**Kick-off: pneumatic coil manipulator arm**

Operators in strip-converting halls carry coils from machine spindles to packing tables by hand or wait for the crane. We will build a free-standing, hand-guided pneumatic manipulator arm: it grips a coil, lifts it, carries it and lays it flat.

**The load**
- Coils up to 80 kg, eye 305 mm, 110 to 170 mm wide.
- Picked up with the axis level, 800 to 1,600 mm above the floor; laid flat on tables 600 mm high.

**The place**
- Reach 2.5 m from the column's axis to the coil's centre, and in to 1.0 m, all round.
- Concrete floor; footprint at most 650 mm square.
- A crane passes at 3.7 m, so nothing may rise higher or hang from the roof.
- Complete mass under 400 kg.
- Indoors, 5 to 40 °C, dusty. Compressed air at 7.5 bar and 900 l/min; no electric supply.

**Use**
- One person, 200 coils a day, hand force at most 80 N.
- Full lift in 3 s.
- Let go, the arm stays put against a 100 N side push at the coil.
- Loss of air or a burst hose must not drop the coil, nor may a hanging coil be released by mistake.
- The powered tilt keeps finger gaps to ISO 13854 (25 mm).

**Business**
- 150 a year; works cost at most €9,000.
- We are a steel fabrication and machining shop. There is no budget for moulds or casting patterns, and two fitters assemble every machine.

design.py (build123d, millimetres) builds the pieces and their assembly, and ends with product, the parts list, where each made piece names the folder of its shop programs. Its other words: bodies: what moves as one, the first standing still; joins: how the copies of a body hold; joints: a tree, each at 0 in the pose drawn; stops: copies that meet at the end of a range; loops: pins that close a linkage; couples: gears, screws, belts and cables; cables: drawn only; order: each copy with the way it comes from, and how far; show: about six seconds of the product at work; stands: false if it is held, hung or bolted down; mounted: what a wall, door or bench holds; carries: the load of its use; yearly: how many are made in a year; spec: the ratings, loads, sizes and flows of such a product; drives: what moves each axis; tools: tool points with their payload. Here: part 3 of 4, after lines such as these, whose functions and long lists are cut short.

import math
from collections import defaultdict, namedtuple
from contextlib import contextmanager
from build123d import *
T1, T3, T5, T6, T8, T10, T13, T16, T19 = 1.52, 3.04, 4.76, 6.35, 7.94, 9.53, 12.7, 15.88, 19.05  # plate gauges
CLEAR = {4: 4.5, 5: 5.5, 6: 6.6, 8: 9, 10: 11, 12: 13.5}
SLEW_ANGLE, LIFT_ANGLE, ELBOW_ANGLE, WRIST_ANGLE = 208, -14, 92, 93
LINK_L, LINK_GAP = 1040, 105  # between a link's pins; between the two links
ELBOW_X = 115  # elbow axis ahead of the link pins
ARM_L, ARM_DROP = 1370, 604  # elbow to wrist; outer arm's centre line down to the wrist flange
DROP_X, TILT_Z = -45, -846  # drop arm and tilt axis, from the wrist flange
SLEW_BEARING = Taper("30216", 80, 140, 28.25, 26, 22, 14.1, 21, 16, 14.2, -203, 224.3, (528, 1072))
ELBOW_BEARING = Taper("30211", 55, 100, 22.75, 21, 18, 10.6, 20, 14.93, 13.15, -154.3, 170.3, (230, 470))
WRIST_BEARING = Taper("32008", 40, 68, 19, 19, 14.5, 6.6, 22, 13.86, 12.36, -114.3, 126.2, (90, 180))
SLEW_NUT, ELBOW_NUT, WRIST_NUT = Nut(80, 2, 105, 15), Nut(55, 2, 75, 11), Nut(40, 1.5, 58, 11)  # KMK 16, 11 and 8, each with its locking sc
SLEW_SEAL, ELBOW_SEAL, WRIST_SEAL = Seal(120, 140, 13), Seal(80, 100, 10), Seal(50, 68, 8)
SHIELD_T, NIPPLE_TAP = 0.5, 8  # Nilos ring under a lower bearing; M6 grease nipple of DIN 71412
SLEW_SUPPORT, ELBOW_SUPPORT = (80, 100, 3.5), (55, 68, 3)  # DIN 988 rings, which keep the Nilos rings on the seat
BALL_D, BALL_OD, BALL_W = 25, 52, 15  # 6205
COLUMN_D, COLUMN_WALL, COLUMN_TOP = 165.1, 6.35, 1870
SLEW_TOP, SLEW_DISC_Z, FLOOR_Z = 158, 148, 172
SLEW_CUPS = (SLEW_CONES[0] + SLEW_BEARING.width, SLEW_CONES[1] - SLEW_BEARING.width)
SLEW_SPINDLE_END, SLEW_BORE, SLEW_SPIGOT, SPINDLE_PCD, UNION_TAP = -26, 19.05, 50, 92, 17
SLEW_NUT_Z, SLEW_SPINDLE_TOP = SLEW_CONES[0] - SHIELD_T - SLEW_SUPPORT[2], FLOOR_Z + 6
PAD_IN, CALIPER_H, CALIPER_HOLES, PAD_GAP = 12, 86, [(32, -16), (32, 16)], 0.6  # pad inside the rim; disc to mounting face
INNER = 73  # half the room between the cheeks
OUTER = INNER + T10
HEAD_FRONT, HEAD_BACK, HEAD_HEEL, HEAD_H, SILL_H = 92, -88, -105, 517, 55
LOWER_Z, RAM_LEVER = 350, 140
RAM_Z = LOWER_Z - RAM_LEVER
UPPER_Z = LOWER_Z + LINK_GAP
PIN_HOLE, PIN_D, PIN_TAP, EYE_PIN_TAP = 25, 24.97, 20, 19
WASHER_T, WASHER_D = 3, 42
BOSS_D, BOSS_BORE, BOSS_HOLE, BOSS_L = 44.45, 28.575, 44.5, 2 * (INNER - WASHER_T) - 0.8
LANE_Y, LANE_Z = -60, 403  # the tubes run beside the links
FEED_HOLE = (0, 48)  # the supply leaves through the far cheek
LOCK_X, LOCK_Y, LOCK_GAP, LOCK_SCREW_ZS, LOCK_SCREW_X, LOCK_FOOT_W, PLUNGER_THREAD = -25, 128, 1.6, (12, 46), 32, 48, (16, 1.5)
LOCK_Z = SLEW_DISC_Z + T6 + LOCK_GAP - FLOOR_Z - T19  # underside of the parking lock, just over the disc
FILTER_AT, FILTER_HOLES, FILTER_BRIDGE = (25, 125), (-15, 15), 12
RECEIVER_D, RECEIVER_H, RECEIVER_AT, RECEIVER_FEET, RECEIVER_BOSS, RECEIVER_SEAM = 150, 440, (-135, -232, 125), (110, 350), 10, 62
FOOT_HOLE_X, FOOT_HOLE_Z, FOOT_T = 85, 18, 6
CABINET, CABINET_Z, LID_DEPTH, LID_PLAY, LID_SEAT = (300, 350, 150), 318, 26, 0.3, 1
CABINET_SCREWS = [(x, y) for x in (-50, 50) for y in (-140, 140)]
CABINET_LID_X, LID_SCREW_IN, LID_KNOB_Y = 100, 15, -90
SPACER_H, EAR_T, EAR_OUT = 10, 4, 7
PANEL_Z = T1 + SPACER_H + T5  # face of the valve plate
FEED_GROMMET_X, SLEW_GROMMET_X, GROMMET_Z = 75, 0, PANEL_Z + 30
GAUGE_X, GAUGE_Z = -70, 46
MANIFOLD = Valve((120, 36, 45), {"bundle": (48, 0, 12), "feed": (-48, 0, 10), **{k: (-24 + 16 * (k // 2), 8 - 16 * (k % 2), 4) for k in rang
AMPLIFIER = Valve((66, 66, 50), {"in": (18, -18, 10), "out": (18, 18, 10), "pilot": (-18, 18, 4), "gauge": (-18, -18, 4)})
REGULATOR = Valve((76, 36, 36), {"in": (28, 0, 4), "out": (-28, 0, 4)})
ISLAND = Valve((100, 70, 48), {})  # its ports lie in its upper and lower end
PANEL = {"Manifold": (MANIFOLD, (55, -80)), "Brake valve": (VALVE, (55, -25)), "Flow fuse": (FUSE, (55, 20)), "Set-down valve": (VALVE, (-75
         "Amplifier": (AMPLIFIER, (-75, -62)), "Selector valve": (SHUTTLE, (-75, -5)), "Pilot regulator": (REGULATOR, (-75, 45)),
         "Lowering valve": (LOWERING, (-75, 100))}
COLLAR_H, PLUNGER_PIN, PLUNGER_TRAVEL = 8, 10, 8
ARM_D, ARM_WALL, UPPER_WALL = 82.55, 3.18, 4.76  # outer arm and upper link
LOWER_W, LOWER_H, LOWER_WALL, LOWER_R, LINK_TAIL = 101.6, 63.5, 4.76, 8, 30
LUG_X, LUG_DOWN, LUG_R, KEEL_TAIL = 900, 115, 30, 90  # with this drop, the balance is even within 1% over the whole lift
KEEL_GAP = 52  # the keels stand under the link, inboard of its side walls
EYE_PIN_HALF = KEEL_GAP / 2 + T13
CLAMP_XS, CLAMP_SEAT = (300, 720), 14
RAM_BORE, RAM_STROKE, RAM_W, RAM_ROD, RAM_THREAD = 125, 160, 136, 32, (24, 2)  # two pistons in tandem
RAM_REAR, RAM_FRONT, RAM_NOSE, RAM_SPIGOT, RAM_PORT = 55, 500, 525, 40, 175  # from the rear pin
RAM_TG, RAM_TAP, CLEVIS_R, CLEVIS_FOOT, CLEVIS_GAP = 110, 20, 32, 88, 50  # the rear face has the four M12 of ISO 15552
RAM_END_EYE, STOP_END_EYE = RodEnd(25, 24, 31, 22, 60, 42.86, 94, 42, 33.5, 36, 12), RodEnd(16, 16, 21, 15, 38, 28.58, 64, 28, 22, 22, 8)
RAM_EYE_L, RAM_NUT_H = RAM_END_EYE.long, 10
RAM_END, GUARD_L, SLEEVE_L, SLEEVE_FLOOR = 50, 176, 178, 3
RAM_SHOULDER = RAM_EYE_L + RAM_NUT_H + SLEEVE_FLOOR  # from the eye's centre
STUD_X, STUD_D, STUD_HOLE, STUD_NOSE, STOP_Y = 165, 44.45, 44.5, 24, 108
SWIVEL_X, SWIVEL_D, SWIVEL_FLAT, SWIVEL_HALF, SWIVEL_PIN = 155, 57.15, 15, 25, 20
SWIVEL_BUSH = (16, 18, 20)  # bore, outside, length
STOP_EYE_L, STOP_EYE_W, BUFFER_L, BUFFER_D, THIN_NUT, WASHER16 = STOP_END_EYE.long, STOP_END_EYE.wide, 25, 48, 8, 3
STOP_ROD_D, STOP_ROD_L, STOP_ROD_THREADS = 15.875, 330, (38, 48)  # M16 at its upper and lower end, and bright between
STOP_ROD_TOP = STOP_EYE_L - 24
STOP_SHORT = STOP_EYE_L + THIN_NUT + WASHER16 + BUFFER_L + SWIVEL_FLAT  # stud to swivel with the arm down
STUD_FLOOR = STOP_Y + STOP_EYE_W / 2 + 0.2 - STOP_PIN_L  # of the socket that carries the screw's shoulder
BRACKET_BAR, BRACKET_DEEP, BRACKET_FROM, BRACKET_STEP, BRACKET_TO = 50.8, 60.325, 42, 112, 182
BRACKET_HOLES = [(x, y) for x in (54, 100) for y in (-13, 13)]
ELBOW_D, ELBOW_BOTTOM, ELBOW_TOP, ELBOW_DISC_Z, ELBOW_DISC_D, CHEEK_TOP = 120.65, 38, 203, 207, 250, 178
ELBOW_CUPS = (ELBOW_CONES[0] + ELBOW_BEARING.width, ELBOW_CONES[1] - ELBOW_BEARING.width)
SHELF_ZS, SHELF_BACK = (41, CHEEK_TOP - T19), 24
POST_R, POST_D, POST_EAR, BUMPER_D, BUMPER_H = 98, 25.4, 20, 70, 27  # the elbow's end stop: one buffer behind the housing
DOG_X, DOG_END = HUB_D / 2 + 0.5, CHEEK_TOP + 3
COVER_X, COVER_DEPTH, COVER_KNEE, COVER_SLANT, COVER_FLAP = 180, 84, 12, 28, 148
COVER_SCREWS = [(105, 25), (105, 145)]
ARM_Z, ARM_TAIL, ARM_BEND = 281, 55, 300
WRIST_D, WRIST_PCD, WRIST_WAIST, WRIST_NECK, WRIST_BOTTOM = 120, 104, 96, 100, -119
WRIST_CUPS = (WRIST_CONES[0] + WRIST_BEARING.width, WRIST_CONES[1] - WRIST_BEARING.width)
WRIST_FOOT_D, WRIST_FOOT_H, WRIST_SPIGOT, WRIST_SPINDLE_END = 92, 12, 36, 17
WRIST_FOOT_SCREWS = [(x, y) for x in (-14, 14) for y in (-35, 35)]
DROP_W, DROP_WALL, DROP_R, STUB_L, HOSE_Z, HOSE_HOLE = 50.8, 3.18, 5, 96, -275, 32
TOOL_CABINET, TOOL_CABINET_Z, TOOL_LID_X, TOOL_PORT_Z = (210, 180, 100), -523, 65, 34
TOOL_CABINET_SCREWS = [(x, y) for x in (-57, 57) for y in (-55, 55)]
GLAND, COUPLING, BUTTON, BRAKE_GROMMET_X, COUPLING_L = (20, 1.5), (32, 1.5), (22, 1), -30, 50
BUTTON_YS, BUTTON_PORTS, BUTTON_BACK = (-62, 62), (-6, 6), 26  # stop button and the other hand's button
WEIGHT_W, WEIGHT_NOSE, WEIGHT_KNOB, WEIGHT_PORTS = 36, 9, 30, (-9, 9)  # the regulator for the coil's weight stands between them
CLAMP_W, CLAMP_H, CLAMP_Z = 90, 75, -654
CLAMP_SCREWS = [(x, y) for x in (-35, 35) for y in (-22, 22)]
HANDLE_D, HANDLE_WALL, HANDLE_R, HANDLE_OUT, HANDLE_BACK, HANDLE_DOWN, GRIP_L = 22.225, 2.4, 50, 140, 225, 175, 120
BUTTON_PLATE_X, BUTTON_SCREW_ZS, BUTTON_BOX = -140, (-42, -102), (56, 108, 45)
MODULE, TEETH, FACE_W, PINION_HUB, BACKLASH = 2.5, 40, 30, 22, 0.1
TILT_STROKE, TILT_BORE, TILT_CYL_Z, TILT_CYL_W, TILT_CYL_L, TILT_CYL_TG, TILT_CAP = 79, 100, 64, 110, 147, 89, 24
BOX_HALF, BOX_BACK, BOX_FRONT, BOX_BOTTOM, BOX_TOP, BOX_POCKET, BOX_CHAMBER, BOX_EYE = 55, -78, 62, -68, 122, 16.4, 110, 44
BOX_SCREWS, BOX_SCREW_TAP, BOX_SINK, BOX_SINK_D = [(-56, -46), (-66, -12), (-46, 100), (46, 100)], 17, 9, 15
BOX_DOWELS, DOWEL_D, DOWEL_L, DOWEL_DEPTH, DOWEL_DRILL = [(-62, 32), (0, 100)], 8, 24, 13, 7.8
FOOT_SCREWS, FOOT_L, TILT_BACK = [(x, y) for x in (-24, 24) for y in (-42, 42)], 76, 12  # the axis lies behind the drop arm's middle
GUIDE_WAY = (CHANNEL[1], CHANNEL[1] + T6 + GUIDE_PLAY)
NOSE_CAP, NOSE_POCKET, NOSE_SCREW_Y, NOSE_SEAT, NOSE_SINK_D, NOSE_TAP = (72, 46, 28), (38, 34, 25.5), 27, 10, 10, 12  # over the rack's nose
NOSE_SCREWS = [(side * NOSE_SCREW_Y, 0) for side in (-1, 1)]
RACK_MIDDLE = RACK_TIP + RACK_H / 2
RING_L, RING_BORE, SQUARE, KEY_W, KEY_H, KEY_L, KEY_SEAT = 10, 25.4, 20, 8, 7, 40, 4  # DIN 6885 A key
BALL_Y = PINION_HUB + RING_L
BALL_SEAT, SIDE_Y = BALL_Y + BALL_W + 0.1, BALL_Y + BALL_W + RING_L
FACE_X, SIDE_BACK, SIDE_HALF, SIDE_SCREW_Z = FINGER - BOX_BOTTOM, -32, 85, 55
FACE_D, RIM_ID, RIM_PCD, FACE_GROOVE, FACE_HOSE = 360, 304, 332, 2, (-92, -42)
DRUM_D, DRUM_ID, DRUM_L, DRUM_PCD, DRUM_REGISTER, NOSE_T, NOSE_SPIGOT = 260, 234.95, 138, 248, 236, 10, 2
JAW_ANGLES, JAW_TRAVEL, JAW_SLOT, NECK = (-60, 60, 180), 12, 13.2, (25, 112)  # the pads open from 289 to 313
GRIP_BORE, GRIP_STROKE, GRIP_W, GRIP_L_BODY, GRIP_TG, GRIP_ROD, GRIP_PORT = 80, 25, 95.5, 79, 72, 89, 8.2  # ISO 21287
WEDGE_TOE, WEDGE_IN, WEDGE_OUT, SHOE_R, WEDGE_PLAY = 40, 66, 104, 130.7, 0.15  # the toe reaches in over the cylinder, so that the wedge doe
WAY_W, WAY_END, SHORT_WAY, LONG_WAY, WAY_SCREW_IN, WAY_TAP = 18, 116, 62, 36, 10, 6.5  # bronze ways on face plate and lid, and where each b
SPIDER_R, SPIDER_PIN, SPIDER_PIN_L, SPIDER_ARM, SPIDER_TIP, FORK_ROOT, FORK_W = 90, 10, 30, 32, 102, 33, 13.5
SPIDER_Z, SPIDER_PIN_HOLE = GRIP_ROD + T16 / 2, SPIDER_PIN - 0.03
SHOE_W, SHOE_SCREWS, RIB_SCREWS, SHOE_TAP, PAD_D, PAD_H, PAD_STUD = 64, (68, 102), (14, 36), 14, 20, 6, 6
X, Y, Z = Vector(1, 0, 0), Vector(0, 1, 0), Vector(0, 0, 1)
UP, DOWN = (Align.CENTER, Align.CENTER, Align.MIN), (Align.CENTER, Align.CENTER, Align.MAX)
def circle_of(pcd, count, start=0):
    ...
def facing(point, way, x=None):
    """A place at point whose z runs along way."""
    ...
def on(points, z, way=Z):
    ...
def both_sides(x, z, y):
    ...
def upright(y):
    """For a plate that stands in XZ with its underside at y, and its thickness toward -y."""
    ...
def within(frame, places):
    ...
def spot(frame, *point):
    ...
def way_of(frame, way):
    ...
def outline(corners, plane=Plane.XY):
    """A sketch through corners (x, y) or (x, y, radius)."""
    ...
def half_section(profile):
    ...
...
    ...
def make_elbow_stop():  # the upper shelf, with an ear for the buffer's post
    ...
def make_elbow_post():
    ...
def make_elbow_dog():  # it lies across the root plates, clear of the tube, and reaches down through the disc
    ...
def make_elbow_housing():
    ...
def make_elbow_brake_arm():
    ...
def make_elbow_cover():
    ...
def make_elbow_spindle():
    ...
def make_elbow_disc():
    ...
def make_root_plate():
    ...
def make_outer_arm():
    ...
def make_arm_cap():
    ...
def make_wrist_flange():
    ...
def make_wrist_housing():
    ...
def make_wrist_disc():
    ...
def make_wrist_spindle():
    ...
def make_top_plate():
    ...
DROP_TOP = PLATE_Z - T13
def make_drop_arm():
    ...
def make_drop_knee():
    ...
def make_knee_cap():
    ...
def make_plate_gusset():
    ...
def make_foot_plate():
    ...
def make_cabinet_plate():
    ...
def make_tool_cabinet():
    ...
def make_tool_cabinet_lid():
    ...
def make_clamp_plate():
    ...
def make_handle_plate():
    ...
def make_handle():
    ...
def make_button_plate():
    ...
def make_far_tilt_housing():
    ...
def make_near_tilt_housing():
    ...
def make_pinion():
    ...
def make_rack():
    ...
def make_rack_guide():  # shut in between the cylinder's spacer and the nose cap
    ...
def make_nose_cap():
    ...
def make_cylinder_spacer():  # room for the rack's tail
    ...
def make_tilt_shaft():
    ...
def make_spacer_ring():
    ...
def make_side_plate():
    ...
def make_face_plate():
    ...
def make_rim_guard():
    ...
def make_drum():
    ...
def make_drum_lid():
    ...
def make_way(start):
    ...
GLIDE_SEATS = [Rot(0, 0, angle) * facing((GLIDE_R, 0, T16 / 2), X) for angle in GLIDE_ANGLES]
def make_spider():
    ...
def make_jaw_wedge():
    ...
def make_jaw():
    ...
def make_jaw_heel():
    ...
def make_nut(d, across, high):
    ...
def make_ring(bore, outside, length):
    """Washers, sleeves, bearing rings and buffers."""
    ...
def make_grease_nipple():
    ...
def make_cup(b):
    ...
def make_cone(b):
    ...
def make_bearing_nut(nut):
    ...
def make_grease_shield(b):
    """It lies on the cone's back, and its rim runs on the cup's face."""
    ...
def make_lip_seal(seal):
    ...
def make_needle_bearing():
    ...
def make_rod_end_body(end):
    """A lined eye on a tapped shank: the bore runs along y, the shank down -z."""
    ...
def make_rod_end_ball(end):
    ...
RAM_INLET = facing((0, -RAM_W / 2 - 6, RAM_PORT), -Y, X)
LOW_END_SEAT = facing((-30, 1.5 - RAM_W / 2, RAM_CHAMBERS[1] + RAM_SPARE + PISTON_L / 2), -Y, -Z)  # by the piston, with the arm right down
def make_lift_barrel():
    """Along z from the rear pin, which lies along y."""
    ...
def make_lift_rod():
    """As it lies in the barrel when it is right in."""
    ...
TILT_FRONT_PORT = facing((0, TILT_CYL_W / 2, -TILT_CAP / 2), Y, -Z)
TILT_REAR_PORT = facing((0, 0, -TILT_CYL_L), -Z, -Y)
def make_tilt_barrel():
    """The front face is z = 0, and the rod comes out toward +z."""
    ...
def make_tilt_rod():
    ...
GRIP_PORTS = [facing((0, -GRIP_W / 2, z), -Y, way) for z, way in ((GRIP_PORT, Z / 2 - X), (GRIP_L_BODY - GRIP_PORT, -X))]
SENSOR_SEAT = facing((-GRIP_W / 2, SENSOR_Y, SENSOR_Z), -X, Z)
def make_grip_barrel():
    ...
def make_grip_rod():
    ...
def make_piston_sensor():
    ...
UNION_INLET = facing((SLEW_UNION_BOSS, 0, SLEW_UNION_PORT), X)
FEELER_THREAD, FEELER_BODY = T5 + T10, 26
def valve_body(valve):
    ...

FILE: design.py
MANIFOLD_INLET = facing((FEED_GROMMET_X - PANEL["Manifold"][1][0], -MANIFOLD.size[1] / 2, GROMMET_Z - PANEL_Z), -Y)
COUPLING_PORTS, ISLAND_BUTTON_X = [*circle_of(20, 7), (0, 0)], -42
ISLAND_WEIGHT_PORTS = [Pos(-43, y, ISLAND.size[2]) for y in WEIGHT_PORTS]


def island_port(side, x=0, z=0):
    """In the upper (1) or lower (-1) end of the valve island, from the line of its main ports."""
    return facing((x, side * ISLAND.size[1] / 2, TOOL_PORT_Z - T1 + z), side * Y, Z)


def make_manifold():
    with BuildPart() as manifold:
        valve_body(MANIFOLD)
        collar(MANIFOLD_INLET, 10)
    return manifold.part


def make_amplifier():
    with BuildPart() as amplifier:
        valve_body(AMPLIFIER)
        stub(Pos(0, 0, AMPLIFIER.size[2]), 30, 12)
    return amplifier.part


def make_pilot_regulator():
    with BuildPart() as regulator:
        valve_body(REGULATOR)
        stub(Pos(0, 0, REGULATOR.size[2]), 30, 14)
        stub(Pos(0, 0, REGULATOR.size[2] + 14), 22, 16)
    return regulator.part


def make_air_valve(kind):
    with BuildPart() as valve:
        valve_body(kind)
    return valve.part


WEIGHT_OUTLETS = [facing((WEIGHT_W / 2, y, -WEIGHT_W / 2), X) for y in WEIGHT_PORTS]


def make_weight_regulator():
    """It lies against the wall's inside at z = 0."""
    with BuildPart() as regulator:
        Box(WEIGHT_W, WEIGHT_W, WEIGHT_W, align=DOWN)
        revolve(half_section([(0, 0), (BUTTON[0], 0), (BUTTON[0], WEIGHT_NOSE), (20, WEIGHT_NOSE), (20, WEIGHT_KNOB, 2), (0, WEIGHT_KNOB)]))
        for port in WEIGHT_OUTLETS:
            collar(port, 4)
    return regulator.part


def make_valve_island():
    with BuildPart() as island:
        valve_body(ISLAND)
        with Locations((6, 0, ISLAND.size[2])), GridLocations(15, 0, 5, 1):
            Box(14, 64, 20, align=UP)  # tilt, grip, load signal, two-hand and cut-out valves
        for port in ISLAND_WEIGHT_PORTS:
            collar(port, 4)
        collar(island_port(1), 12)
        collar(island_port(1, BRAKE_GROMMET_X), 4)
        for port in [island_port(side, ISLAND_BUTTON_X, z) for side in (1, -1) for z in BUTTON_PORTS]:
            collar(port, 4)
        stub(island_port(-1), 30, COLLAR_H)
        drill(within(island_port(-1), on(COUPLING_PORTS, COLLAR_H)), 6.2, COLLAR_H)
    return island.part


def make_grommet(size):
    hole, bore, rim, panel = size
    with BuildPart() as grommet:
        revolve(outline([(bore / 2, -2, 0.4), (rim / 2, -2, 0.8), (rim / 2, 0, 0.8), (hole / 2, 0), (hole / 2, panel), (rim / 2, panel, 0.8),
                         (rim / 2, panel + 2, 0.8), (bore / 2, panel + 2, 0.4)], Plane.XZ))
    return grommet.part


def make_gland():
    with BuildPart() as gland:
        revolve(half_section([(0, -9), (GLAND[0], -9), (GLAND[0], 0), (22, 0), (22, 25, 4), (0, 25)]))
        hexagon(Pos(), 24, 14)
        drill([(0, 0)], 12.4)
    return gland.part


def make_coupling():
    with BuildPart() as coupling:
        revolve(half_section([(0, -9), (COUPLING[0], -9), (COUPLING[0], 0), (46, 0), (46, 22, 1), (43, 22), (43, COUPLING_L, 2), (0, COUPLING_L)]))
        drill(COUPLING_PORTS, 6.2)
    return coupling.part


def make_panel_button(head, high):
    with BuildPart() as button:
        revolve(half_section([(0, -BUTTON_BACK), (BUTTON[0], -BUTTON_BACK), (BUTTON[0], 0), (30, 0), (30, 8), (20, 8), (20, 0.6 * high), (head, 0.6 * high),
                              (head, high, high / 6), (0, high)]))
        for x in BUTTON_PORTS:
            stub(facing((x, 0, -BUTTON_BACK), -Z), 9, COLLAR_H)
            stub(facing((x, 0, -BUTTON_BACK), -Z), 4.2, COLLAR_H, Mode.SUBTRACT)
    return button.part


BUTTON_BOX_PORT = facing((BUTTON_BOX[0] / 2, 38, BUTTON_BOX[2] / 2), X)
BUTTON_BOX_HOLES = [(15, z - sum(BUTTON_SCREW_ZS) / 2) for z in BUTTON_SCREW_ZS]


def make_button_box():
    """Tilt up, tilt down, brakes, and grip or release; the back is z = 0, y is up."""
    with BuildPart() as box:
        with BuildSketch():
            RectangleRounded(*BUTTON_BOX[:2], 5)
        extrude(amount=-BUTTON_BOX[2])
        with Locations((0, 0, -BUTTON_BOX[2])), GridLocations(0, 25, 1, 4):
            Cylinder(10, 6, align=DOWN)
        drill(BUTTON_BOX_HOLES, 5, 17)
        collar(Pos(0, 0, -BUTTON_BOX[2]) * BUTTON_BOX_PORT, 6)
    return box.part


GRIP_HOLE = 21.6


def make_hand_grip():
    with BuildPart() as grip:
        revolve(half_section([(0, -3), (30, -3, 3), (30, GRIP_L, 1.5), (GRIP_HOLE, GRIP_L), (GRIP_HOLE, 0), (0, 0)]))
    return grip.part


CLAMP_WAYS = {12: 14, 4: -12}  # tube: its height on the link


def make_tube_clamp():
    with BuildPart() as clamp:
        with BuildSketch(Plane.YZ):
            add(outline([(-18, 0), (24, 0), (24, 19, 5), (-18, 19, 5)]))
            for tube, y in CLAMP_WAYS.items():
                with Locations((y, -LANE_Y - LOWER_W / 2)):
                    Circle(tube / 2 + 0.3, mode=Mode.SUBTRACT)
        extrude(amount=8, both=True)
        with Locations((0, 0, 19)):
            CounterBoreHole(CLEAR[5] / 2, 5, 19 - CLAMP_SEAT)
    return clamp.part


def make_stud_pad(d, high, stud):
    with BuildPart() as pad:
        revolve(half_section([(0, -stud), (6, -stud, 0.6), (6, 0), (d, 0), (d, high, high / 2), (0, high)]))
    return pad.part


# ================================================================ where everything goes, in the order of assembly
SLEW = Pos(0, 0, COLUMN_TOP)
SPINDLE = SLEW * Rot(0, 0, SLEW_ANGLE)
HEAD = SPINDLE * Pos(0, 0, FLOOR_Z + T19)
BOX = HEAD * facing((HEAD_BACK, 0, CABINET_Z), -X, -Y)
FILTER = HEAD * facing((FILTER_AT[0], -OUTER, FILTER_AT[1]), -Y, X)
RECEIVER = HEAD * Pos(*RECEIVER_AT)
TEE = RECEIVER * facing((0, 0, -RECEIVER_BOSS), -Z, X)
RAM_WAY = ram_vector(LIFT_ANGLE)
RAM = HEAD * facing((0, 0, RAM_Z), RAM_WAY, Y.cross(RAM_WAY))
RAM_OUT = RAM_WAY.length - RAM_SHUT
RAM_EYE = RAM * Pos(0, 0, RAM_WAY.length)
LOWER = HEAD * Pos(0, 0, LOWER_Z) * Rot(0, -LIFT_ANGLE, 0)
UPPER = Pos(0, 0, LINK_GAP) * LOWER
STOP_WAY = stud_at(LIFT_ANGLE) - SWIVEL_AT
STOP = HEAD * facing(stud_at(LIFT_ANGLE) + STOP_Y * Y, STOP_WAY, Y.cross(STOP_WAY))
SWIVEL = HEAD * facing(SWIVEL_AT + STOP_Y * Y, Y, STOP_WAY)
ELBOW = LOWER * Pos(LINK_L, 0, 0) * Rot(0, LIFT_ANGLE, 0)
ELBOW_AXIS = ELBOW * Pos(ELBOW_X, 0, 0)
ARM = ELBOW_AXIS * Rot(0, 0, ELBOW_ANGLE)
WRIST = ARM * Pos(ARM_L, 0, ARM_Z - ARM_DROP)
TOOL = WRIST * Rot(0, 0, WRIST_ANGLE)
TOOL_PLATE = TOOL * facing((DROP_X - DROP_W / 2, 0, TOOL_CABINET_Z), -X, -Y)
TOOL_BOX = TOOL_PLATE * Pos(0, 0, T6)
VALVE_ISLAND = TOOL_BOX * Pos(0, 0, T1)
HANDLE = TOOL * Pos(DROP_X, DROP_W / 2 + T10, CLAMP_Z)
BUTTON_PLATE = HANDLE * facing((BUTTON_PLATE_X, HANDLE_OUT - HANDLE_D / 2, 0), -Y, X)
BUTTONS = BUTTON_PLATE * Pos(-BUTTON_BOX_HOLES[0][0], sum(BUTTON_SCREW_ZS) / 2)
TILT = TOOL * Pos(DROP_X - TILT_BACK, 0, TILT_Z)
TILT_SHAFT = TILT * facing((0, 0, 0), Y, Z)
TILT_RAM = TILT * facing((BOX_BACK - T19, 0, TILT_CYL_Z), X, Z)
CHUCK = TILT * facing((FACE_X + T10, 0, 0), X, -Y)
JAWS = {f"jaw {k + 1}": CHUCK * Rot(0, 0, angle) for k, angle in enumerate(JAW_ANGLES)}
CALIPERS = {"slew": ("head", HEAD * SLEW_CALIPER), "elbow": ("elbow", ELBOW * ELBOW_CALIPER), "wrist": ("drop arm", TOOL * WRIST_CALIPER)}
SLEW_UNION, SPINDLE_OUTLET = SLEW * facing((0, 0, SLEW_SPINDLE_END), -Z, Y), SPINDLE * Pos(0, 0, SLEW_SPINDLE_TOP)
WRIST_SWIVEL = WRIST * Pos(0, 0, WRIST_SPINDLE_END)
GAUGE = BOX * facing((GAUGE_X, CABINET[1] / 2, GAUGE_Z), Y, Z)
GAUGE_ADAPTER = GAUGE * facing((0, 0, -T1), -Z)
TOOL_GLAND = TOOL_BOX * facing((0, TOOL_CABINET[1] / 2, TOOL_PORT_Z), Y, X)
TOOL_COUPLING = TOOL_BOX * facing((0, -TOOL_CABINET[1] / 2, TOOL_PORT_Z), -Y, Z)
STOP_BUTTON, RELEASE_BUTTON = (TOOL_BOX * facing((-TOOL_CABINET[0] / 2, y, TOOL_PORT_Z), -X, Z) for y in BUTTON_YS)
WEIGHT_REGULATOR = TOOL_BOX * facing((T1 - TOOL_CABINET[0] / 2, 0, TOOL_PORT_Z), -X, Z)
FEELER = CHUCK * facing((*FEELER_AT, -FEELER_THREAD), -Z, Y)
PLUNGER = HEAD * Pos(LOCK_X, LOCK_Y, LOCK_Z + T19 + THIN_NUT)
AIR_INLET = SLEW_UNION * UNION_INLET

# Welds are MAG fillets with legs of 0.7 times the thinner wall, on both sides of a plate where the torch gets in; the column's flange is welded right through.
# Bearings, rack and wedges are greased as they go in.
PLACES, BODIES, JOINS, ORDER = defaultdict(list), defaultdict(list), [], []
# Screws that carry the arm or the load, or that sit on a pivot, are locked in their threads.
LOCKED = {"Cap": ("M6x25", "M8x16", "M8x20", "M8x25", "M8x60", "M10x30", "M10x70", "M12x30", "M12x35"), "Button": ("M5x12", "M10x20"),
          "Countersunk": ("M4x8", "M6x16", "M6x20", "M8x16", "M10x25")}
BENCHES = [[]]  # the steps of the machine itself, and of the groups that are being built aside


def numbers(vector):
    return [round(value, 4) + 0.0 for value in vector]


def add_step(copies, way, travel):
    BENCHES[-1].append({"put": copies, "from": numbers(way.normalized()), "travel": travel} if BENCHES[-1] else {"put": copies})


def place(body, piece, where):
    PLACES[piece].append(where)
    BODIES[body].append(f"{piece}-{len(PLACES[piece])}")
    return BODIES[body][-1]


def put(body, piece, places, travel=60, way=None, **joins):
    """Copies that come from way, or each along its own z. joins: the copies to which each is welded, pressed and so on."""
    places = places if isinstance(places, list) else [places]
    copies, steps = [place(body, piece, where) for where in places], defaultdict(list)
    for copy, where in zip(copies, places):
        steps[tuple(numbers(way_of(where, Z) if way is None else way))].append(copy)
        JOINS.extend([copy, other, kind] for kind, others in joins.items() for other in others)
    for direction, alike in steps.items():
        add_step(alike, Vector(direction), travel)
    return copies


def put_unit(parts, travel=60, way=None):
    """The parts (body, piece, place) of one bought unit."""
    copies = [place(*part) for part in parts]
    add_step(copies, way_of(parts[0][2], Z) if way is None else way, travel)
    return copies


def put_by_path(copy, *moves):
    BENCHES[-1].append({"put": [copy], "path": [numbers(move) for move in moves]})


def screws(body, size, places, kind="Cap", beside=None):
    """beside: the point toward which they come in sideways, where something stands over them."""
    piece, travel = f"{kind} screw {size}" + (", thread lock" if size in LOCKED[kind] else ""), int(size.split("x")[1]) + 2
    if beside is None:
        return put(body, piece, places, travel)
    for seat in places:
        put_by_path(place(body, piece, seat), travel * way_of(seat, Z), 300 * (seat.position - beside).normalized())


@contextmanager
def group(name, way, travel):
    BENCHES.append([])
    yield
    ORDER.append({"group": name, "steps": BENCHES.pop()})
    add_step([f"@{name}"], way, travel)


def taper_pair(frame, cups):
    """The places of two bearings back to back: the lower, the upper."""
    return [frame * facing((0, 0, z), way) for z, way in zip(cups, (-Z, Z))]


def adjust(name, body, seat, bearing, support=None):
    """The second cone slides on over the spindle's thread, and its nut sets the pair."""
    put(body, f"{name} bearing cone", seat, 60)
    face = seat * Pos(0, 0, bearing.width)
    if support:
        put(body, f"{name} grease shield", face, 30)
        put(body, f"{name} support ring", face * Pos(0, 0, SHIELD_T), 30)
        face *= Pos(0, 0, SHIELD_T + support[2])
    put(body, f"{name} bearing nut", face, 30)


def link_boss(body, frame, holders):
    boss = put(body, "Link boss", frame * facing((0, 0, 0), Y), BOSS_L, weld=holders)
    put(body, "Needle bearing", within(frame, both_sides(0, 0, NEEDLE_SHOULDER)), 35, press=boss)


def link_bosses(body, frame, link):
    for x in (0, LINK_L):
        link_boss(body, frame * Pos(x, 0, 0), link)


def pivot(body, frame, z, way):
    put(body, "Thrust washer", within(frame, both_sides(0, z, INNER - WASHER_T)), 110, way)
    put(body, "Link pin", frame * facing((0, 0, z), Y), 2 * OUTER + 5)


def pin_caps(body, ends):
    put(body, "Pin cap", ends, 10)
    screws(body, "M10x20", [end * Pos(0, 0, T5) for end in ends], "Button")


def brake(joint):
    body, seat = CALIPERS[joint]
    put_unit([(body, "Brake caliper", seat), (f"{joint} brake", "Brake pad", seat)], 90, way_of(seat, X))
    screws(body, "M6x25", caliper_screws(seat))


def lid_seats(frame, size, x):
    return [frame * facing((u, side * size[1] / 2, size[2] - LID_SCREW_IN), side * Y) for side in (1, -1) for u in (-x, x)]

def clinch_nuts(body, frame, size, x, cabinet):
    put(body, "Clinch nut", [seat * facing((0, 0, -T1), -Z) for seat in lid_seats(frame, size, x)], 5, press=cabinet)


def close_lid(body, piece, frame, size, x):
    put(body, piece, frame * facing((0, 0, size[2] + LID_SEAT + T1), -Z, -X), 40, way_of(frame, Z))
    screws(body, "M5x8", [seat * Pos(0, 0, LID_PLAY + T1) for seat in lid_seats(frame, size, x)], "Button")


def through_wall(piece, nut, seat, travel):
    put("drop arm", piece, seat, travel)
    put("drop arm", nut, seat * facing((0, 0, -T1), -Z), travel - 2)


# ---------------------------------------------------------------- column and slew unit
base_plate = put("base", "Base plate", Pos())
column = put("base", "Column", Pos(0, 0, T19), weld=base_plate)
put("base", "Strut", [Rot(0, 0, 45 + 90 * k) * Pos(0, 0, T19) * upright(T13 / 2) for k in range(4)], 20, weld=base_plate + column)
put("base", "Column flange", SLEW * facing((0, 0, 0), -Z, X), way=Z, weld=column)
with group("slew unit", Z, 160):
    slew_housing = put("base", "Slew housing", SLEW)
    put("base", "Slew flange", SLEW, 30, -Z, weld=slew_housing)
    put("base", "Disc flange", SLEW * Pos(0, 0, SLEW_DISC_Z - T10), 30, weld=slew_housing)
    put("base", "Slew disc", SLEW * Pos(0, 0, SLEW_DISC_Z), 20)
    screws("base", "M8x16", within(SLEW, on(SLEW_DISC_HOLES, SLEW_DISC_Z + T6)), "Countersunk")
    lower, upper = taper_pair(SLEW, SLEW_CUPS)
    put("base", "Slew bearing cup", [lower, upper], 70, press=slew_housing)
    put("head", "Slew bearing cone", upper, 70)
    put("base", "Slew seal", SLEW * facing((0, 0, SLEW_TOP), -Z), 20, Z, press=slew_housing)
    put("head", "Slew spindle", SPINDLE, 190)
    adjust("Slew", "head", lower, SLEW_BEARING, SLEW_SUPPORT)
    put("base", "Grease nipple", SLEW * SLEW_NIPPLE, 10)
    put("head", "Spindle fitting", SPINDLE_OUTLET, 15)
    put_unit([("head", "Slew union rotor", SLEW_UNION), ("base", "Slew union body", SLEW_UNION)], 20)
screws("base", "M12x35", within(SLEW, on(FLANGE_HOLES, -T19, -Z)), beside=spot(SLEW, 0, 0, -T19))
put("base", "Air inlet", AIR_INLET, 80)  # screwed in from outside; loose in the column's hole, it is the union's torque arm

# ---------------------------------------------------------------- head
AHEAD, NEAR = way_of(HEAD, X), way_of(HEAD, Y)
with group("head", Z, 40):
    floor = put("head", "Head floor", HEAD * Pos(0, 0, -T19))
    near_cheek = put("head", "Near cheek", HEAD * upright(OUTER), way=Z, weld=floor)
    far_cheek = put("head", "Far cheek", HEAD * upright(-INNER), way=Z, weld=floor)
    head_back = put("head", "Head back", HEAD * facing((HEAD_BACK + T8, 0, 0), -X, -Y), weld=floor + near_cheek + far_cheek)
    put("head", "Head sill", HEAD * facing((HEAD_FRONT - T8, 0, 0), X, Y), weld=floor + near_cheek + far_cheek)
    put("head", "Slew brake arm", HEAD * Pos(0, 0, SLEW_CALIPER.position.Z + CALIPER_H), way=-AHEAD, weld=head_back)
screws("head", "M12x35", within(HEAD, on(SPINDLE_HOLES, 0)))
brake("slew")
put("head", "Thick grommet", HEAD * facing((FEED_HOLE[0], -INNER, FEED_HOLE[1]), -Y), 15)
LOCK = HEAD * facing((LOCK_X, OUTER, 0), Y, -X)
with group("parking lock", NEAR, 110):
    lock_plate = put("head", "Lock plate", LOCK)
    put("head", "Lock foot", HEAD * Pos(LOCK_X, LOCK_Y, LOCK_Z), way=NEAR, weld=lock_plate)
    put("head", "Plunger nut", PLUNGER * Pos(0, 0, -THIN_NUT), 100)
    put_unit([("head", "Index plunger", PLUNGER), ("lock pin", "Plunger pin", PLUNGER * Pos(0, 0, PLUNGER_TRAVEL))], 30)  # drawn back, in its rest position
screws("head", "M8x20", within(LOCK, on(LOCK_SCREWS, T10)))

# ---------------------------------------------------------------- lift cylinder, links and travel stop
with group("lift cylinder", way_of(RAM, Z), 150):
    barrel, _ = put_unit([("lift barrel", "Lift cylinder", RAM), ("lift rod", "Lift piston rod", RAM * Pos(0, 0, RAM_OUT))])
    with group("clevis", way_of(RAM, -Z), 20):
        clevis_plate = put("lift barrel", "Clevis plate", RAM * Pos(0, 0, RAM_REAR - T13))
        lugs = put("lift barrel", "Clevis lug", [RAM * upright(y) for y in (CLEVIS_GAP / 2 + T13, -CLEVIS_GAP / 2)], way=way_of(RAM, -Z), weld=clevis_plate)
        link_boss("lift barrel", RAM, lugs)
    screws("lift barrel", "M12x30", within(RAM, on(RAM_HOLES, RAM_REAR - T13, -Z)))
    put("lift barrel", "Low-end sensor", RAM * LOW_END_SEAT)
    screws("lift barrel", "M4x10", RAM * LOW_END_SEAT * Pos(0, 0, 5))
    put("lift barrel", "Blocking valve", RAM * RAM_INLET, 10)
    put("lift barrel", "Rod guard", RAM * Pos(0, 0, RAM_NOSE), 260, glue=[barrel])  # with retaining compound
    put("lift rod", "Rod sleeve", RAM_EYE * Pos(0, 0, SLEEVE_FLOOR - SLEEVE_L - RAM_SHOULDER), 200)
    put("lift rod", "Piston rod nut", RAM_EYE * Pos(0, 0, -RAM_EYE_L - RAM_NUT_H), 50)
    put_unit([("lift rod", "Piston rod eye", RAM_EYE), ("lower link", "Piston rod ball", RAM_EYE)], 40)
pivot("head", HEAD, RAM_Z, Z)
pin_caps("head", within(HEAD, both_sides(0, RAM_Z, OUTER)))
with group("lower link", Z, 230):
    lower_link = put("lower link", "Lower link", LOWER)
    put("lower link", "Keel", [LOWER * upright(y) for y in (EYE_PIN_HALF, -KEEL_GAP / 2)], way=way_of(LOWER, -Z), weld=lower_link)
    link_bosses("lower link", LOWER, lower_link)
    CLAMPS = [LOWER * facing((x, -LOWER_W / 2, 0), -Y, X) for x in CLAMP_XS]
    put("lower link", "Tube clamp", CLAMPS)
    screws("lower link", "M5x20", [clamp * Pos(0, 0, CLAMP_SEAT) for clamp in CLAMPS])
pivot("head", HEAD, LOWER_Z, Z)
put("lower link", "Spacer ring", within(LOWER, both_sides(LUG_X, -LUG_DOWN, KEEL_GAP / 2 - RING_L)), 60, way_of(LOWER, -Z))
put("lower link", "Eye pin", LOWER * facing((LUG_X, 0, -LUG_DOWN), Y), 2 * EYE_PIN_HALF + 5)
pin_caps("lower link", within(LOWER, both_sides(LUG_X, -LUG_DOWN, EYE_PIN_HALF)))
with group("upper link", Z, 130):
    upper_link = put("upper link", "Upper link", UPPER)
    put("upper link", "Stop stud", UPPER * facing((STUD_X, 0, 0), Y), 100, weld=upper_link)
    link_bosses("upper link", UPPER, upper_link)
pivot("head", HEAD, UPPER_Z, Z)
put("head", "Pin keeper", within(HEAD, both_sides(0, LOWER_Z + LINK_GAP / 2, OUTER)), 10)
screws("head", "M10x20", [HEAD * end for z in (LOWER_Z, UPPER_Z) for end in both_sides(0, z, OUTER + T6)], "Button")
screws("head", "M6x16", within(HEAD, both_sides(0, LOWER_Z + LINK_GAP / 2, OUTER + T6)), "Button")
with group("travel stop", NEAR, 60):
    stop_rod = put("stop rod", "Stop rod", STOP * Pos(0, 0, -STOP_ROD_TOP))
    with group("stop swivel", way_of(STOP, Z), STOP_ROD_L):
        swivel = put("stop swivel", "Stop swivel", SWIVEL)
        put("stop swivel", "Swivel bush", SWIVEL * facing((-SWIVEL_BUSH[2] / 2, 0, 0), X), 30, press=swivel)
    for seat, nuts in ((STOP * Pos(0, 0, SWIVEL_FLAT - STOP_SHORT), 1), (STOP * facing((0, 0, -STOP_LONG - SWIVEL_FLAT), -Z), 2)):
        put("stop rod", "Stop buffer", seat, 100, press=stop_rod)
        put("stop rod", "Large washer M16", seat * Pos(0, 0, BUFFER_L), 80)
        for k in range(nuts):
            put("stop rod", "Thin nut M16", seat * Pos(0, 0, BUFFER_L + WASHER16 + k * THIN_NUT), 70)
    put_unit([("stop rod", "Stop rod end", STOP), ("upper link", "Rod end ball", STOP)], 30)
BRACKET = HEAD * facing((0, OUTER + BRACKET_DEEP, SWIVEL_Z), -Y, X)
put("head", "Stop bracket", BRACKET, way=NEAR)
screws("head", "M10x70", within(BRACKET, on(BRACKET_HOLES, 0, -Z)))
put("upper link", "Stop pin", UPPER * facing((STUD_X, STUD_FLOOR, 0), Y), 85)

# ---------------------------------------------------------------- elbow and outer arm
with group("elbow", AHEAD, 200):
    elbow_housing = put("elbow", "Elbow housing", ELBOW_AXIS)
    shelves = [put("elbow", piece, ELBOW_AXIS * Pos(0, 0, z), 100, -AHEAD, weld=elbow_housing)[0] for piece, z in zip(("Elbow shelf", "Elbow stop"), SHELF_ZS)]
    post = put("elbow", "Elbow post", ELBOW_AXIS * Pos(-POST_R, 0, 0), weld=shelves[1:])  # welded from below
    put("elbow", "Elbow cheek", ELBOW * upright(OUTER), way=NEAR, weld=shelves)
    elbow_cheek = put("elbow", "Elbow cheek", ELBOW * upright(-INNER), weld=shelves)
    put("elbow", "Elbow brake arm", ELBOW * Pos(0, 0, ELBOW_CALIPER.position.Z - CALIPER_H - T13), way=-NEAR, weld=elbow_cheek)
    put("elbow", "Elbow bumper", ELBOW_AXIS * Pos(-POST_R, 0, CHEEK_TOP), 30, press=post)
    put("elbow", "Grease nipple", ELBOW_AXIS * ELBOW_NIPPLE, 10)
    lower, upper = taper_pair(ELBOW_AXIS, ELBOW_CUPS)
    put("elbow", "Elbow bearing cup", [lower, upper], 70, press=elbow_housing)
    put("outer arm", "Elbow bearing cone", upper, 70)
    put("elbow", "Elbow seal", ELBOW_AXIS * facing((0, 0, ELBOW_TOP), -Z), 20, Z, press=elbow_housing)
for z in (0, LINK_GAP):
    pivot("elbow", ELBOW, z, -Z if z == 0 else Z)
    pin_caps("elbow", within(ELBOW, both_sides(0, z, OUTER)))
with group("outer arm", Z, 200):
    spindle = put("outer arm", "Elbow spindle", ARM)
    root_plates = put("outer arm", "Root plate", [ARM * upright(y) for y in (ARM_D / 2 + T10, -ARM_D / 2)], way=Z, weld=spindle)
    put("outer arm", "Elbow dog", ARM * facing((DOG_X, 0, 0), X, Y), 120, weld=root_plates)
    outer_arm = put("outer arm", "Outer arm", ARM * Pos(0, 0, ARM_Z), weld=root_plates)
    put("outer arm", "Arm cap", ARM * facing((-ARM_TAIL, 0, ARM_Z), -X), weld=outer_arm)
    put("outer arm", "Wrist flange", WRIST, way=-Z, weld=outer_arm)
    put("outer arm", "Elbow disc", ARM * Pos(0, 0, ELBOW_DISC_Z), 200, -Z)
    screws("outer arm", "M6x16", within(ARM, on(HUB_SCREWS, ELBOW_DISC_Z, -Z)), "Countersunk")
adjust("Elbow", "outer arm", lower, ELBOW_BEARING, ELBOW_SUPPORT)
put("elbow", "Elbow cover", ELBOW * facing((COVER_X, 0, COVER_KNEE), -X, -Y), 140, AHEAD)
screws("elbow", "M5x8", [ELBOW * seat for x, z in COVER_SCREWS for seat in both_sides(x, z, OUTER + T1)], "Button")
brake("elbow")

# ---------------------------------------------------------------- wrist and drop arm
FORWARD, FAR = way_of(TOOL, X), way_of(TOOL, Y)
with group("wrist", -Z, 150):
    wrist_housing = put("outer arm", "Wrist housing", WRIST)
    lower, upper = taper_pair(WRIST, WRIST_CUPS)
    put("outer arm", "Wrist bearing cup", [lower, upper], 70, press=wrist_housing)
    put("drop arm", "Wrist bearing cone", lower, 70)
    put("outer arm", "Wrist seal", WRIST * Pos(0, 0, WRIST_BOTTOM), 20, -Z, press=wrist_housing)
    put("outer arm", "Wrist disc", WRIST * Pos(0, 0, WRIST_BOTTOM - T6), way=-Z)
    screws("outer arm", "M6x16", within(WRIST, on(WRIST_DISC_HOLES, WRIST_BOTTOM - T6, -Z)))
    put("drop arm", "Wrist spindle", TOOL, 160, -Z)
    adjust("Wrist", "drop arm", upper, WRIST_BEARING)
    put("outer arm", "Grease nipple", WRIST * WRIST_NIPPLE, 10)
    # The tubes are plugged into both ends of the union before it goes in.
    put_unit([("drop arm", "Wrist union rotor", WRIST_SWIVEL), ("outer arm", "Wrist union body", WRIST_SWIVEL)], 30)
screws("outer arm", "M8x20", within(WRIST, on(WRIST_HOLES, T10)), beside=spot(WRIST, 0, 0, T10))
screws("outer arm", "M5x12", WRIST * TORQUE_SCREW, "Button")  # its tip holds the union's body against turning
with group("drop arm", -Z, 40):
    top_plate = put("drop arm", "Top plate", TOOL * Pos(0, 0, DROP_TOP))
    drop_arm = put("drop arm", "Drop arm", TOOL * Pos(DROP_X, 0, DROP_TOP), way=-Z, weld=top_plate)
    knee = put("drop arm", "Drop knee", TOOL * Pos(DROP_X + DROP_W, 0, DROP_TOP), way=FORWARD, weld=top_plate + drop_arm)
    put("drop arm", "Knee cap", TOOL * facing((DROP_X + DROP_W, 0, DROP_TOP - STUB_L), X - Z, X + Z), weld=knee)
    put("drop arm", "Plate gusset", TOOL * Pos(DROP_X - DROP_W / 2, 0, DROP_TOP) * upright(T6 / 2), weld=top_plate + drop_arm)
    put("drop arm", "Cabinet plate", TOOL_PLATE, weld=drop_arm)
    put("drop arm", "Foot plate", TILT * Pos(0, 0, BOX_TOP), way=-Z, weld=drop_arm)
    put("drop arm", "Hose grommet", TOOL * facing((DROP_X - DROP_W / 2 + DROP_WALL, 0, HOSE_Z), -X), 10)
screws("drop arm", "M8x25", within(TOOL, on(WRIST_FOOT_SCREWS, DROP_TOP, -Z)), beside=spot(TOOL, 0, 0, DROP_TOP))
brake("wrist")

# ---------------------------------------------------------------- tilt unit and chuck
with group("tilt unit", -Z, 400):
    far_housing = put("drop arm", "Far tilt housing", TILT * upright(0))
    put("drop arm", "Housing dowel", within(TILT * upright(0), on(BOX_DOWELS, -DOWEL_L / 2)), 20, press=far_housing)
    with group("tilt shaft", -FAR, 130):
        put("chuck", "Tilt shaft", TILT_SHAFT)
        put("chuck", "Pinion key", TILT_SHAFT * facing((BALL_D / 2 - KEY_SEAT, 0, 0), X, Z), 10)
        put("chuck", "Pinion", TILT_SHAFT, 100)
        put("chuck", "Spacer ring", within(TILT, both_sides(0, 0, PINION_HUB)))
        for seat in within(TILT, both_sides(0, 0, BALL_Y)):
            put_unit([("drop arm", "Tilt bearing outer ring", seat), ("chuck", "Tilt bearing inner ring", seat)])
    put("drop arm", "Rack guide", TILT * Pos((BOX_BACK + BOX_FRONT) / 2, 0, GUIDE_WAY[0]), way=-FAR)
    with group("tilt cylinder", -FAR, 130):
        put_unit([("drop arm", "Tilt cylinder", TILT_RAM), ("rack", "Tilt piston rod", TILT_RAM)])
        put("drop arm", "Cylinder spacer", TILT_RAM)
        put("rack", "Rack", TILT, 40, FORWARD)  # with thread lock
        put("drop arm", "Check valve", TILT_RAM * TILT_FRONT_PORT, 10)
        put("drop arm", "Push-in elbow", TILT_RAM * TILT_REAR_PORT, 10)
    put("drop arm", "Near tilt housing", TILT * upright(0), 90)
    screws("drop arm", "M8x60", within(TILT * upright(0), on(BOX_SCREWS, BOX_HALF - BOX_SINK)))
    screws("drop arm", "M8x180", within(TILT_RAM, on(TIE_HOLES, -TILT_CYL_L, -Z)))
    NOSE = TILT * facing((BOX_FRONT, 0, RACK_MIDDLE), X, Y)
    put("drop arm", "Nose cap", NOSE)
    screws("drop arm", "M5x20", within(NOSE, on(NOSE_SCREWS, NOSE_SEAT)))
    put("chuck", "Spacer ring", within(TILT, both_sides(0, 0, BALL_Y + BALL_W)), 40)
    put("chuck", "Side plate", TILT * upright(SIDE_Y + T16), 30, FAR)
    put("chuck", "Side plate", TILT * upright(-SIDE_Y), 30)
    pin_caps("chuck", within(TILT, both_sides(0, 0, SIDE_Y + T16)))
    with group("face plate", FORWARD, 60):
        put("chuck", "Face plate", CHUCK * Pos(0, 0, -T10))
        put("chuck", "Rim guard", CHUCK * Pos(0, 0, -T10 - T5), way=-FORWARD)
        screws("chuck", "M6x12", within(CHUCK, on(RIM_HOLES, -T10 - T5, -Z)))
        put("chuck", "Coil feeler", FEELER, 90)
        put("chuck", "Short way", list(JAWS.values()))
        screws("chuck", "M4x8", within(CHUCK, on(way_holes(SHORT_WAY), T3)), "Countersunk")
        with group("grip cylinder", FORWARD, 30):
            put_unit([("chuck", "Grip cylinder", CHUCK), ("spider", "Grip piston rod", CHUCK)])
            put("chuck", "Check valve", CHUCK * GRIP_PORTS[0], 10)
            put("chuck", "Push-in elbow", CHUCK * GRIP_PORTS[1], 10)
            put("chuck", "Coil sensor", CHUCK * SENSOR_SEAT)
            screws("chuck", "M4x10", CHUCK * SENSOR_SEAT * Pos(0, 0, 5))
        screws("chuck", "M10x25", within(CHUCK, on(GRIP_HOLES, -T10, -Z)), "Countersunk")
        put("chuck", "Thick grommet", CHUCK * Pos(*FACE_HOSE, -T10), 15)
    screws("chuck", "M8x25", within(CHUCK, on(SIDE_SCREWS, 0)))
    put("chuck", "Drum", CHUCK, 150)
    screws("chuck", "M6x20", within(CHUCK, on(DRUM_HOLES, -T10, -Z)))
    with group("spider", FORWARD, 150):  # pinned on the bench, where a press has its line
        spider = put("spider", "Spider", CHUCK * Pos(0, 0, GRIP_ROD))
        for jaw, frame in JAWS.items():
            put(jaw, "Jaw wedge", frame * upright(T13 / 2), 80, way_of(frame, X))
            put("spider", "Spider pin", frame * facing((SPIDER_R, -SPIDER_PIN_L / 2, SPIDER_Z), Y), SPIDER_ARM + 1, press=spider)
        put("spider", "Glide pad", within(CHUCK * Pos(0, 0, GRIP_ROD), GLIDE_SEATS), 12)
    screws("spider", "M12x30", CHUCK * Pos(0, 0, GRIP_ROD + T16))  # tightened once the pads have centred the spider
    with group("drum lid", FORWARD, 20):
        put("chuck", "Drum lid", CHUCK * Pos(0, 0, DRUM_L))
        put("chuck", "Long way", [frame * facing((0, 0, DRUM_L - NOSE_SPIGOT), -Z, X) for frame in JAWS.values()])
        screws("chuck", "M4x8", within(CHUCK, on(way_holes(LONG_WAY), DRUM_L - NOSE_SPIGOT - T3, -Z)), "Countersunk")
    screws("chuck", "M5x20", within(CHUCK, on(DRUM_LID_HOLES, DRUM_L + NOSE_T)), "Button")
    for jaw, frame in JAWS.items():
        shoe = frame * facing((SHOE_R, 0, 0), X, Z)
        with group(jaw, way_of(frame, X), 70):
            put(jaw, "Jaw", shoe)
            put(jaw, "Jaw heel", shoe * Pos(0, 0, T8) * upright(T13 / 2), way=way_of(shoe, Z))
            screws(jaw, "M6x20", within(shoe, on([(x, 0) for x in RIB_SCREWS], 0, -Z)), "Countersunk")
            put(jaw, "Jaw pad", within(shoe, PAD_SEATS), 12)
        screws(jaw, "M6x20", within(shoe, on([(x, 0) for x in SHOE_SCREWS], T8)), "Countersunk")
for x, y in FOOT_SCREWS:
    screws("drop arm", "M10x30", [TILT * Pos(x, y, BOX_TOP + T13)], beside=spot(TILT, x, 0, BOX_TOP + T13))

# ---------------------------------------------------------------- handle and controls
with group("handle", FAR, 80):
    handle_plate = put("drop arm", "Handle plate", HANDLE * upright(0))
    handle = put("drop arm", "Handle", HANDLE, way=FAR, weld=handle_plate)
    put("drop arm", "Button plate", BUTTON_PLATE, weld=handle)
    put("drop arm", "Hand grip", HANDLE * Pos(-HANDLE_BACK, HANDLE_OUT, -HANDLE_DOWN), 130, -Z, press=handle)
    put("drop arm", "Button box", BUTTONS, way=FAR)
    screws("drop arm", "M5x20", within(BUTTONS, on(BUTTON_BOX_HOLES, T5)))
CLAMP = TOOL * Pos(DROP_X, 0, CLAMP_Z) * upright(-DROP_W / 2)
put("drop arm", "Clamp plate", CLAMP)
screws("drop arm", "M8x70", within(CLAMP, on(CLAMP_SCREWS, T10)))
with group("tool cabinet", -FORWARD, 60):
    tool_cabinet = put("drop arm", "Tool cabinet", TOOL_BOX)
    clinch_nuts("drop arm", TOOL_BOX, TOOL_CABINET, TOOL_LID_X, tool_cabinet)
    through_wall("Hose gland", "Gland nut", TOOL_GLAND, 14)
    through_wall("Tube coupling", "Coupling nut", TOOL_COUPLING, 14)
    through_wall("Stop button", "Button nut", STOP_BUTTON, 40)
    through_wall("Release button", "Button nut", RELEASE_BUTTON, 40)
    put_by_path(place("drop arm", "Weight regulator", WEIGHT_REGULATOR), way_of(WEIGHT_REGULATOR, -Z) * (WEIGHT_KNOB + 3), -110 * FORWARD)
    put("drop arm", "Button nut", WEIGHT_REGULATOR * Pos(0, 0, T1), WEIGHT_KNOB)
    put("drop arm", "Grommet", TOOL_GLAND * facing((BRAKE_GROMMET_X, 0, 0), -Z), 8, Z)
screws("drop arm", "M6x8", within(TOOL_BOX, on(TOOL_CABINET_SCREWS, T1)), "Button")
put("drop arm", "Valve island", VALVE_ISLAND, 110)
screws("drop arm", "M4x10", within(TOOL_BOX, on(ears(ISLAND), T1 + EAR_T)))
close_lid("drop arm", "Tool cabinet lid", TOOL_BOX, TOOL_CABINET, TOOL_LID_X)

with group("head cabinet", -AHEAD, 60):
    head_cabinet = put("head", "Head cabinet", BOX)
    clinch_nuts("head", BOX, CABINET, CABINET_LID_X, head_cabinet)
    LID_KNOB = BOX * facing((-CABINET[0] / 2, LID_KNOB_Y, CABINET[2] - LID_SCREW_IN), -X)
    put("head", "Clinch nut", LID_KNOB * facing((0, 0, -T1), -Z), 5, press=head_cabinet)
    put("head", "Grommet", [BOX * facing((x, -CABINET[1] / 2, GROMMET_Z), Y) for x in (FEED_GROMMET_X, SLEW_GROMMET_X)], 8, -Z)
put("head", "Panel spacer", within(BOX, on(CABINET_SCREWS, T1)), 150)
with group("valve plate", -AHEAD, 150):
    put("head", "Valve plate", BOX * Pos(0, 0, PANEL_Z - T5))
    for name, (valve, point) in PANEL.items():
        put("head", name, BOX * Pos(*point, PANEL_Z))
    screws("head", "M4x10", within(BOX, on(PANEL_HOLES, PANEL_Z + EAR_T)))
screws("head", "M8x25", within(BOX, on(CABINET_SCREWS, PANEL_Z)))
put("head", "Gauge", GAUGE, 15)
put_by_path(place("head", "Gauge adapter", GAUGE_ADAPTER), -15 * Z, -150 * AHEAD)
close_lid("head", "Head cabinet lid", BOX, CABINET, CABINET_LID_X)
put("head", "Lid knob", LID_KNOB * Pos(0, 0, LID_PLAY + T1), 12)
put("head", "Filter regulator", FILTER)
screws("head", "M5x20", within(FILTER, on([(0, y) for y in FILTER_HOLES], FILTER_BRIDGE)))
with group("receiver", -NEAR, 80):
    put("head", "Air receiver", RECEIVER)
    put("head", "Receiver tee", TEE, 15)
    put("head", "Safety valve", RECEIVER * Pos(0, 0, RECEIVER_H + RECEIVER_BOSS), 15)
screws("head", "M8x16", [RECEIVER * facing((x, -OUTER - RECEIVER_AT[1] - FOOT_T, z), -Y) for x, z in RECEIVER_HOLES])
ORDER += BENCHES.pop()


def placed(piece, shape):
    return [where * shape for where in PLACES[piece]]


if __name__ == "__main__":
    assembly = Compound(children=[
        *placed("Base plate", make_base_plate()),  # Base plate
        *placed("Column", make_column()),  # Column
        *placed("Strut", make_strut()),  # Strut
        *placed("Column flange", make_column_flange()),  # Column flange
        *placed("Slew housing", make_slew_housing()),  # Slew housing
        *placed("Slew flange", make_slew_flange()),  # Slew flange
        *placed("Disc flange", make_disc_flange()),  # Disc flange
        *placed("Slew disc", make_slew_disc()),  # Slew disc
        *placed("Slew spindle", make_slew_spindle()),  # Slew spindle
        *placed("Head floor", make_head_floor()),  # Head floor
        *placed("Near cheek", make_near_cheek()),  # Near cheek
        *placed("Far cheek", make_far_cheek()),  # Far cheek
        *placed("Head back", make_head_back()),  # Head back
        *placed("Head sill", make_head_sill()),  # Head sill
        *placed("Slew brake arm", make_slew_brake_arm()),  # Slew brake arm
        *placed("Pin keeper", make_pin_keeper()),  # Pin keeper
        *placed("Pin cap", make_pin_cap()),  # Pin cap
        *placed("Link pin", make_link_pin()),  # Link pin
        *placed("Eye pin", make_eye_pin()),  # Eye pin
        *placed("Lock plate", make_lock_plate()),  # Lock plate
        *placed("Lock foot", make_lock_foot()),  # Lock foot
        *placed("Stop bracket", make_stop_bracket()),  # Stop bracket
        *placed("Stop swivel", make_stop_swivel()),  # Stop swivel
        *placed("Stop rod", make_stop_rod()),  # Stop rod
        *placed("Head cabinet", make_head_cabinet()),  # Head cabinet
        *placed("Head cabinet lid", make_head_cabinet_lid()),  # Head cabinet lid
        *placed("Valve plate", make_valve_plate()),  # Valve plate
        *placed("Lower link", make_lower_link()),  # Lower link
        *placed("Upper link", make_upper_link()),  # Upper link
        *placed("Link boss", make_link_boss()),  # Link boss
        *placed("Keel", make_keel()),  # Keel
        *placed("Stop stud", make_stop_stud()),  # Stop stud
        *placed("Clevis plate", make_clevis_plate()),  # Clevis plate
        *placed("Clevis lug", make_clevis_lug()),  # Clevis lug
        *placed("Rod guard", make_rod_guard()),  # Rod guard
        *placed("Rod sleeve", make_rod_sleeve()),  # Rod sleeve
        *placed("Elbow cheek", make_elbow_cheek()),  # Elbow cheek
        *placed("Elbow shelf", make_elbow_shelf()),  # Elbow shelf
        *placed("Elbow stop", make_elbow_stop()),  # Elbow stop
        *placed("Elbow post", make_elbow_post()),  # Elbow post
        *placed("Elbow dog", make_elbow_dog()),  # Elbow dog
        *placed("Elbow housing", make_elbow_housing()),  # Elbow housing
        *placed("Elbow brake arm", make_elbow_brake_arm()),  # Elbow brake arm
        *placed("Elbow cover", make_elbow_cover()),  # Elbow cover
        *placed("Elbow spindle", make_elbow_spindle()),  # Elbow spindle
        *placed("Elbow disc", make_elbow_disc()),  # Elbow disc
        *placed("Root plate", make_root_plate()),  # Root plate
        *placed("Outer arm", make_outer_arm()),  # Outer arm
        *placed("Arm cap", make_arm_cap()),  # Arm cap
        *placed("Wrist flange", make_wrist_flange()),  # Wrist flange
        *placed("Wrist housing", make_wrist_housing()),  # Wrist housing
        *placed("Wrist disc", make_wrist_disc()),  # Wrist disc

        *placed("Wrist spindle", make_wrist_spindle()),  # Wrist spindle
        *placed("Top plate", make_top_plate()),  # Top plate
        *placed("Drop arm", make_drop_arm()),  # Drop arm
        *placed("Drop knee", make_drop_knee()),  # Drop knee
        *placed("Knee cap", make_knee_cap()),  # Knee cap
        *placed("Plate gusset", make_plate_gusset()),  # Plate gusset
        *placed("Foot plate", make_foot_plate()),  # Foot plate
        *placed("Cabinet plate", make_cabinet_plate()),  # Cabinet plate
        *placed("Tool cabinet", make_tool_cabinet()),  # Tool cabinet
        *placed("Tool cabinet lid", make_tool_cabinet_lid()),  # Tool cabinet lid
        *placed("Clamp plate", make_clamp_plate()),  # Clamp plate
        *placed("Handle plate", make_handle_plate()),  # Handle plate
        *placed("Handle", make_handle()),  # Handle
        *placed("Button plate", make_button_plate()),  # Button plate
        *placed("Far tilt housing", make_far_tilt_housing()),  # Far tilt housing
        *placed("Near tilt housing", make_near_tilt_housing()),  # Near tilt housing
        *placed("Pinion", make_pinion()),  # Pinion
        *placed("Rack", make_rack()),  # Rack
        *placed("Rack guide", make_rack_guide()),  # Rack guide
        *placed("Nose cap", make_nose_cap()),  # Nose cap
        *placed("Cylinder spacer", make_cylinder_spacer()),  # Cylinder spacer
        *placed("Tilt shaft", make_tilt_shaft()),  # Tilt shaft
        *placed("Spacer ring", make_spacer_ring()),  # Spacer ring
        *placed("Side plate", make_side_plate()),  # Side plate
        *placed("Face plate", make_face_plate()),  # Face plate
        *placed("Rim guard", make_rim_guard()),  # Rim guard
        *placed("Drum", make_drum()),  # Drum
        *placed("Drum lid", make_drum_lid()),  # Drum lid
        *placed("Short way", make_way(SHORT_WAY)),  # Short way
        *placed("Long way", make_way(LONG_WAY)),  # Long way
        *placed("Spider", make_spider()),  # Spider
        *placed("Jaw wedge", make_jaw_wedge()),  # Jaw wedge
        *placed("Jaw", make_jaw()),  # Jaw
        *placed("Jaw heel", make_jaw_heel()),  # Jaw heel
        *placed("Slew bearing cup", make_cup(SLEW_BEARING)),  # Slew bearing cup
        *placed("Slew bearing cone", make_cone(SLEW_BEARING)),  # Slew bearing cone
        *placed("Slew bearing nut", make_bearing_nut(SLEW_NUT)),  # Slew bearing nut
        *placed("Slew seal", make_lip_seal(SLEW_SEAL)),  # Slew seal
        *placed("Slew grease shield", make_grease_shield(SLEW_BEARING)),  # Slew grease shield
        *placed("Slew support ring", make_ring(*SLEW_SUPPORT)),  # Slew support ring
        *placed("Elbow bearing cup", make_cup(ELBOW_BEARING)),  # Elbow bearing cup
        *placed("Elbow bearing cone", make_cone(ELBOW_BEARING)),  # Elbow bearing cone
        *placed("Elbow bearing nut", make_bearing_nut(ELBOW_NUT)),  # Elbow bearing nut
        *placed("Elbow seal", make_lip_seal(ELBOW_SEAL)),  # Elbow seal
        *placed("Elbow grease shield", make_grease_shield(ELBOW_BEARING)),  # Elbow grease shield
        *placed("Elbow support ring", make_ring(*ELBOW_SUPPORT)),  # Elbow support ring
        *placed("Wrist bearing cup", make_cup(WRIST_BEARING)),  # Wrist bearing cup
        *placed("Wrist bearing cone", make_cone(WRIST_BEARING)),  # Wrist bearing cone
        *placed("Wrist bearing nut", make_bearing_nut(WRIST_NUT)),  # Wrist bearing nut
        *placed("Wrist seal", make_lip_seal(WRIST_SEAL)),  # Wrist seal
        *placed("Grease nipple", make_grease_nipple()),  # Grease nipple
        *placed("Needle bearing", make_needle_bearing()),  # Needle bearing
        *placed("Thrust washer", make_ring(PIN_HOLE + 0.1, WASHER_D, WASHER_T)),  # Thrust washer
        *placed("Tilt bearing outer ring", make_ring(34, BALL_OD, BALL_W)),  # Tilt bearing outer ring
        *placed("Tilt bearing inner ring", make_ring(BALL_D, 33.6, BALL_W)),  # Tilt bearing inner ring
        *placed("Lift cylinder", make_lift_barrel()),  # Lift cylinder
        *placed("Lift piston rod", make_lift_rod()),  # Lift piston rod
        *placed("Piston rod nut", make_nut(RAM_THREAD[0], 36, RAM_NUT_H)),  # Piston rod nut
        *placed("Piston rod eye", make_rod_end_body(RAM_END_EYE)),  # Piston rod eye
        *placed("Piston rod ball", make_rod_end_ball(RAM_END_EYE)),  # Piston rod ball
        *placed("Tilt cylinder", make_tilt_barrel()),  # Tilt cylinder
        *placed("Tilt piston rod", make_tilt_rod()),  # Tilt piston rod
        *placed("Grip cylinder", make_grip_barrel()),  # Grip cylinder
        *placed("Grip piston rod", make_grip_rod()),  # Grip piston rod
        *placed("Coil sensor", make_piston_sensor()),  # Coil sensor
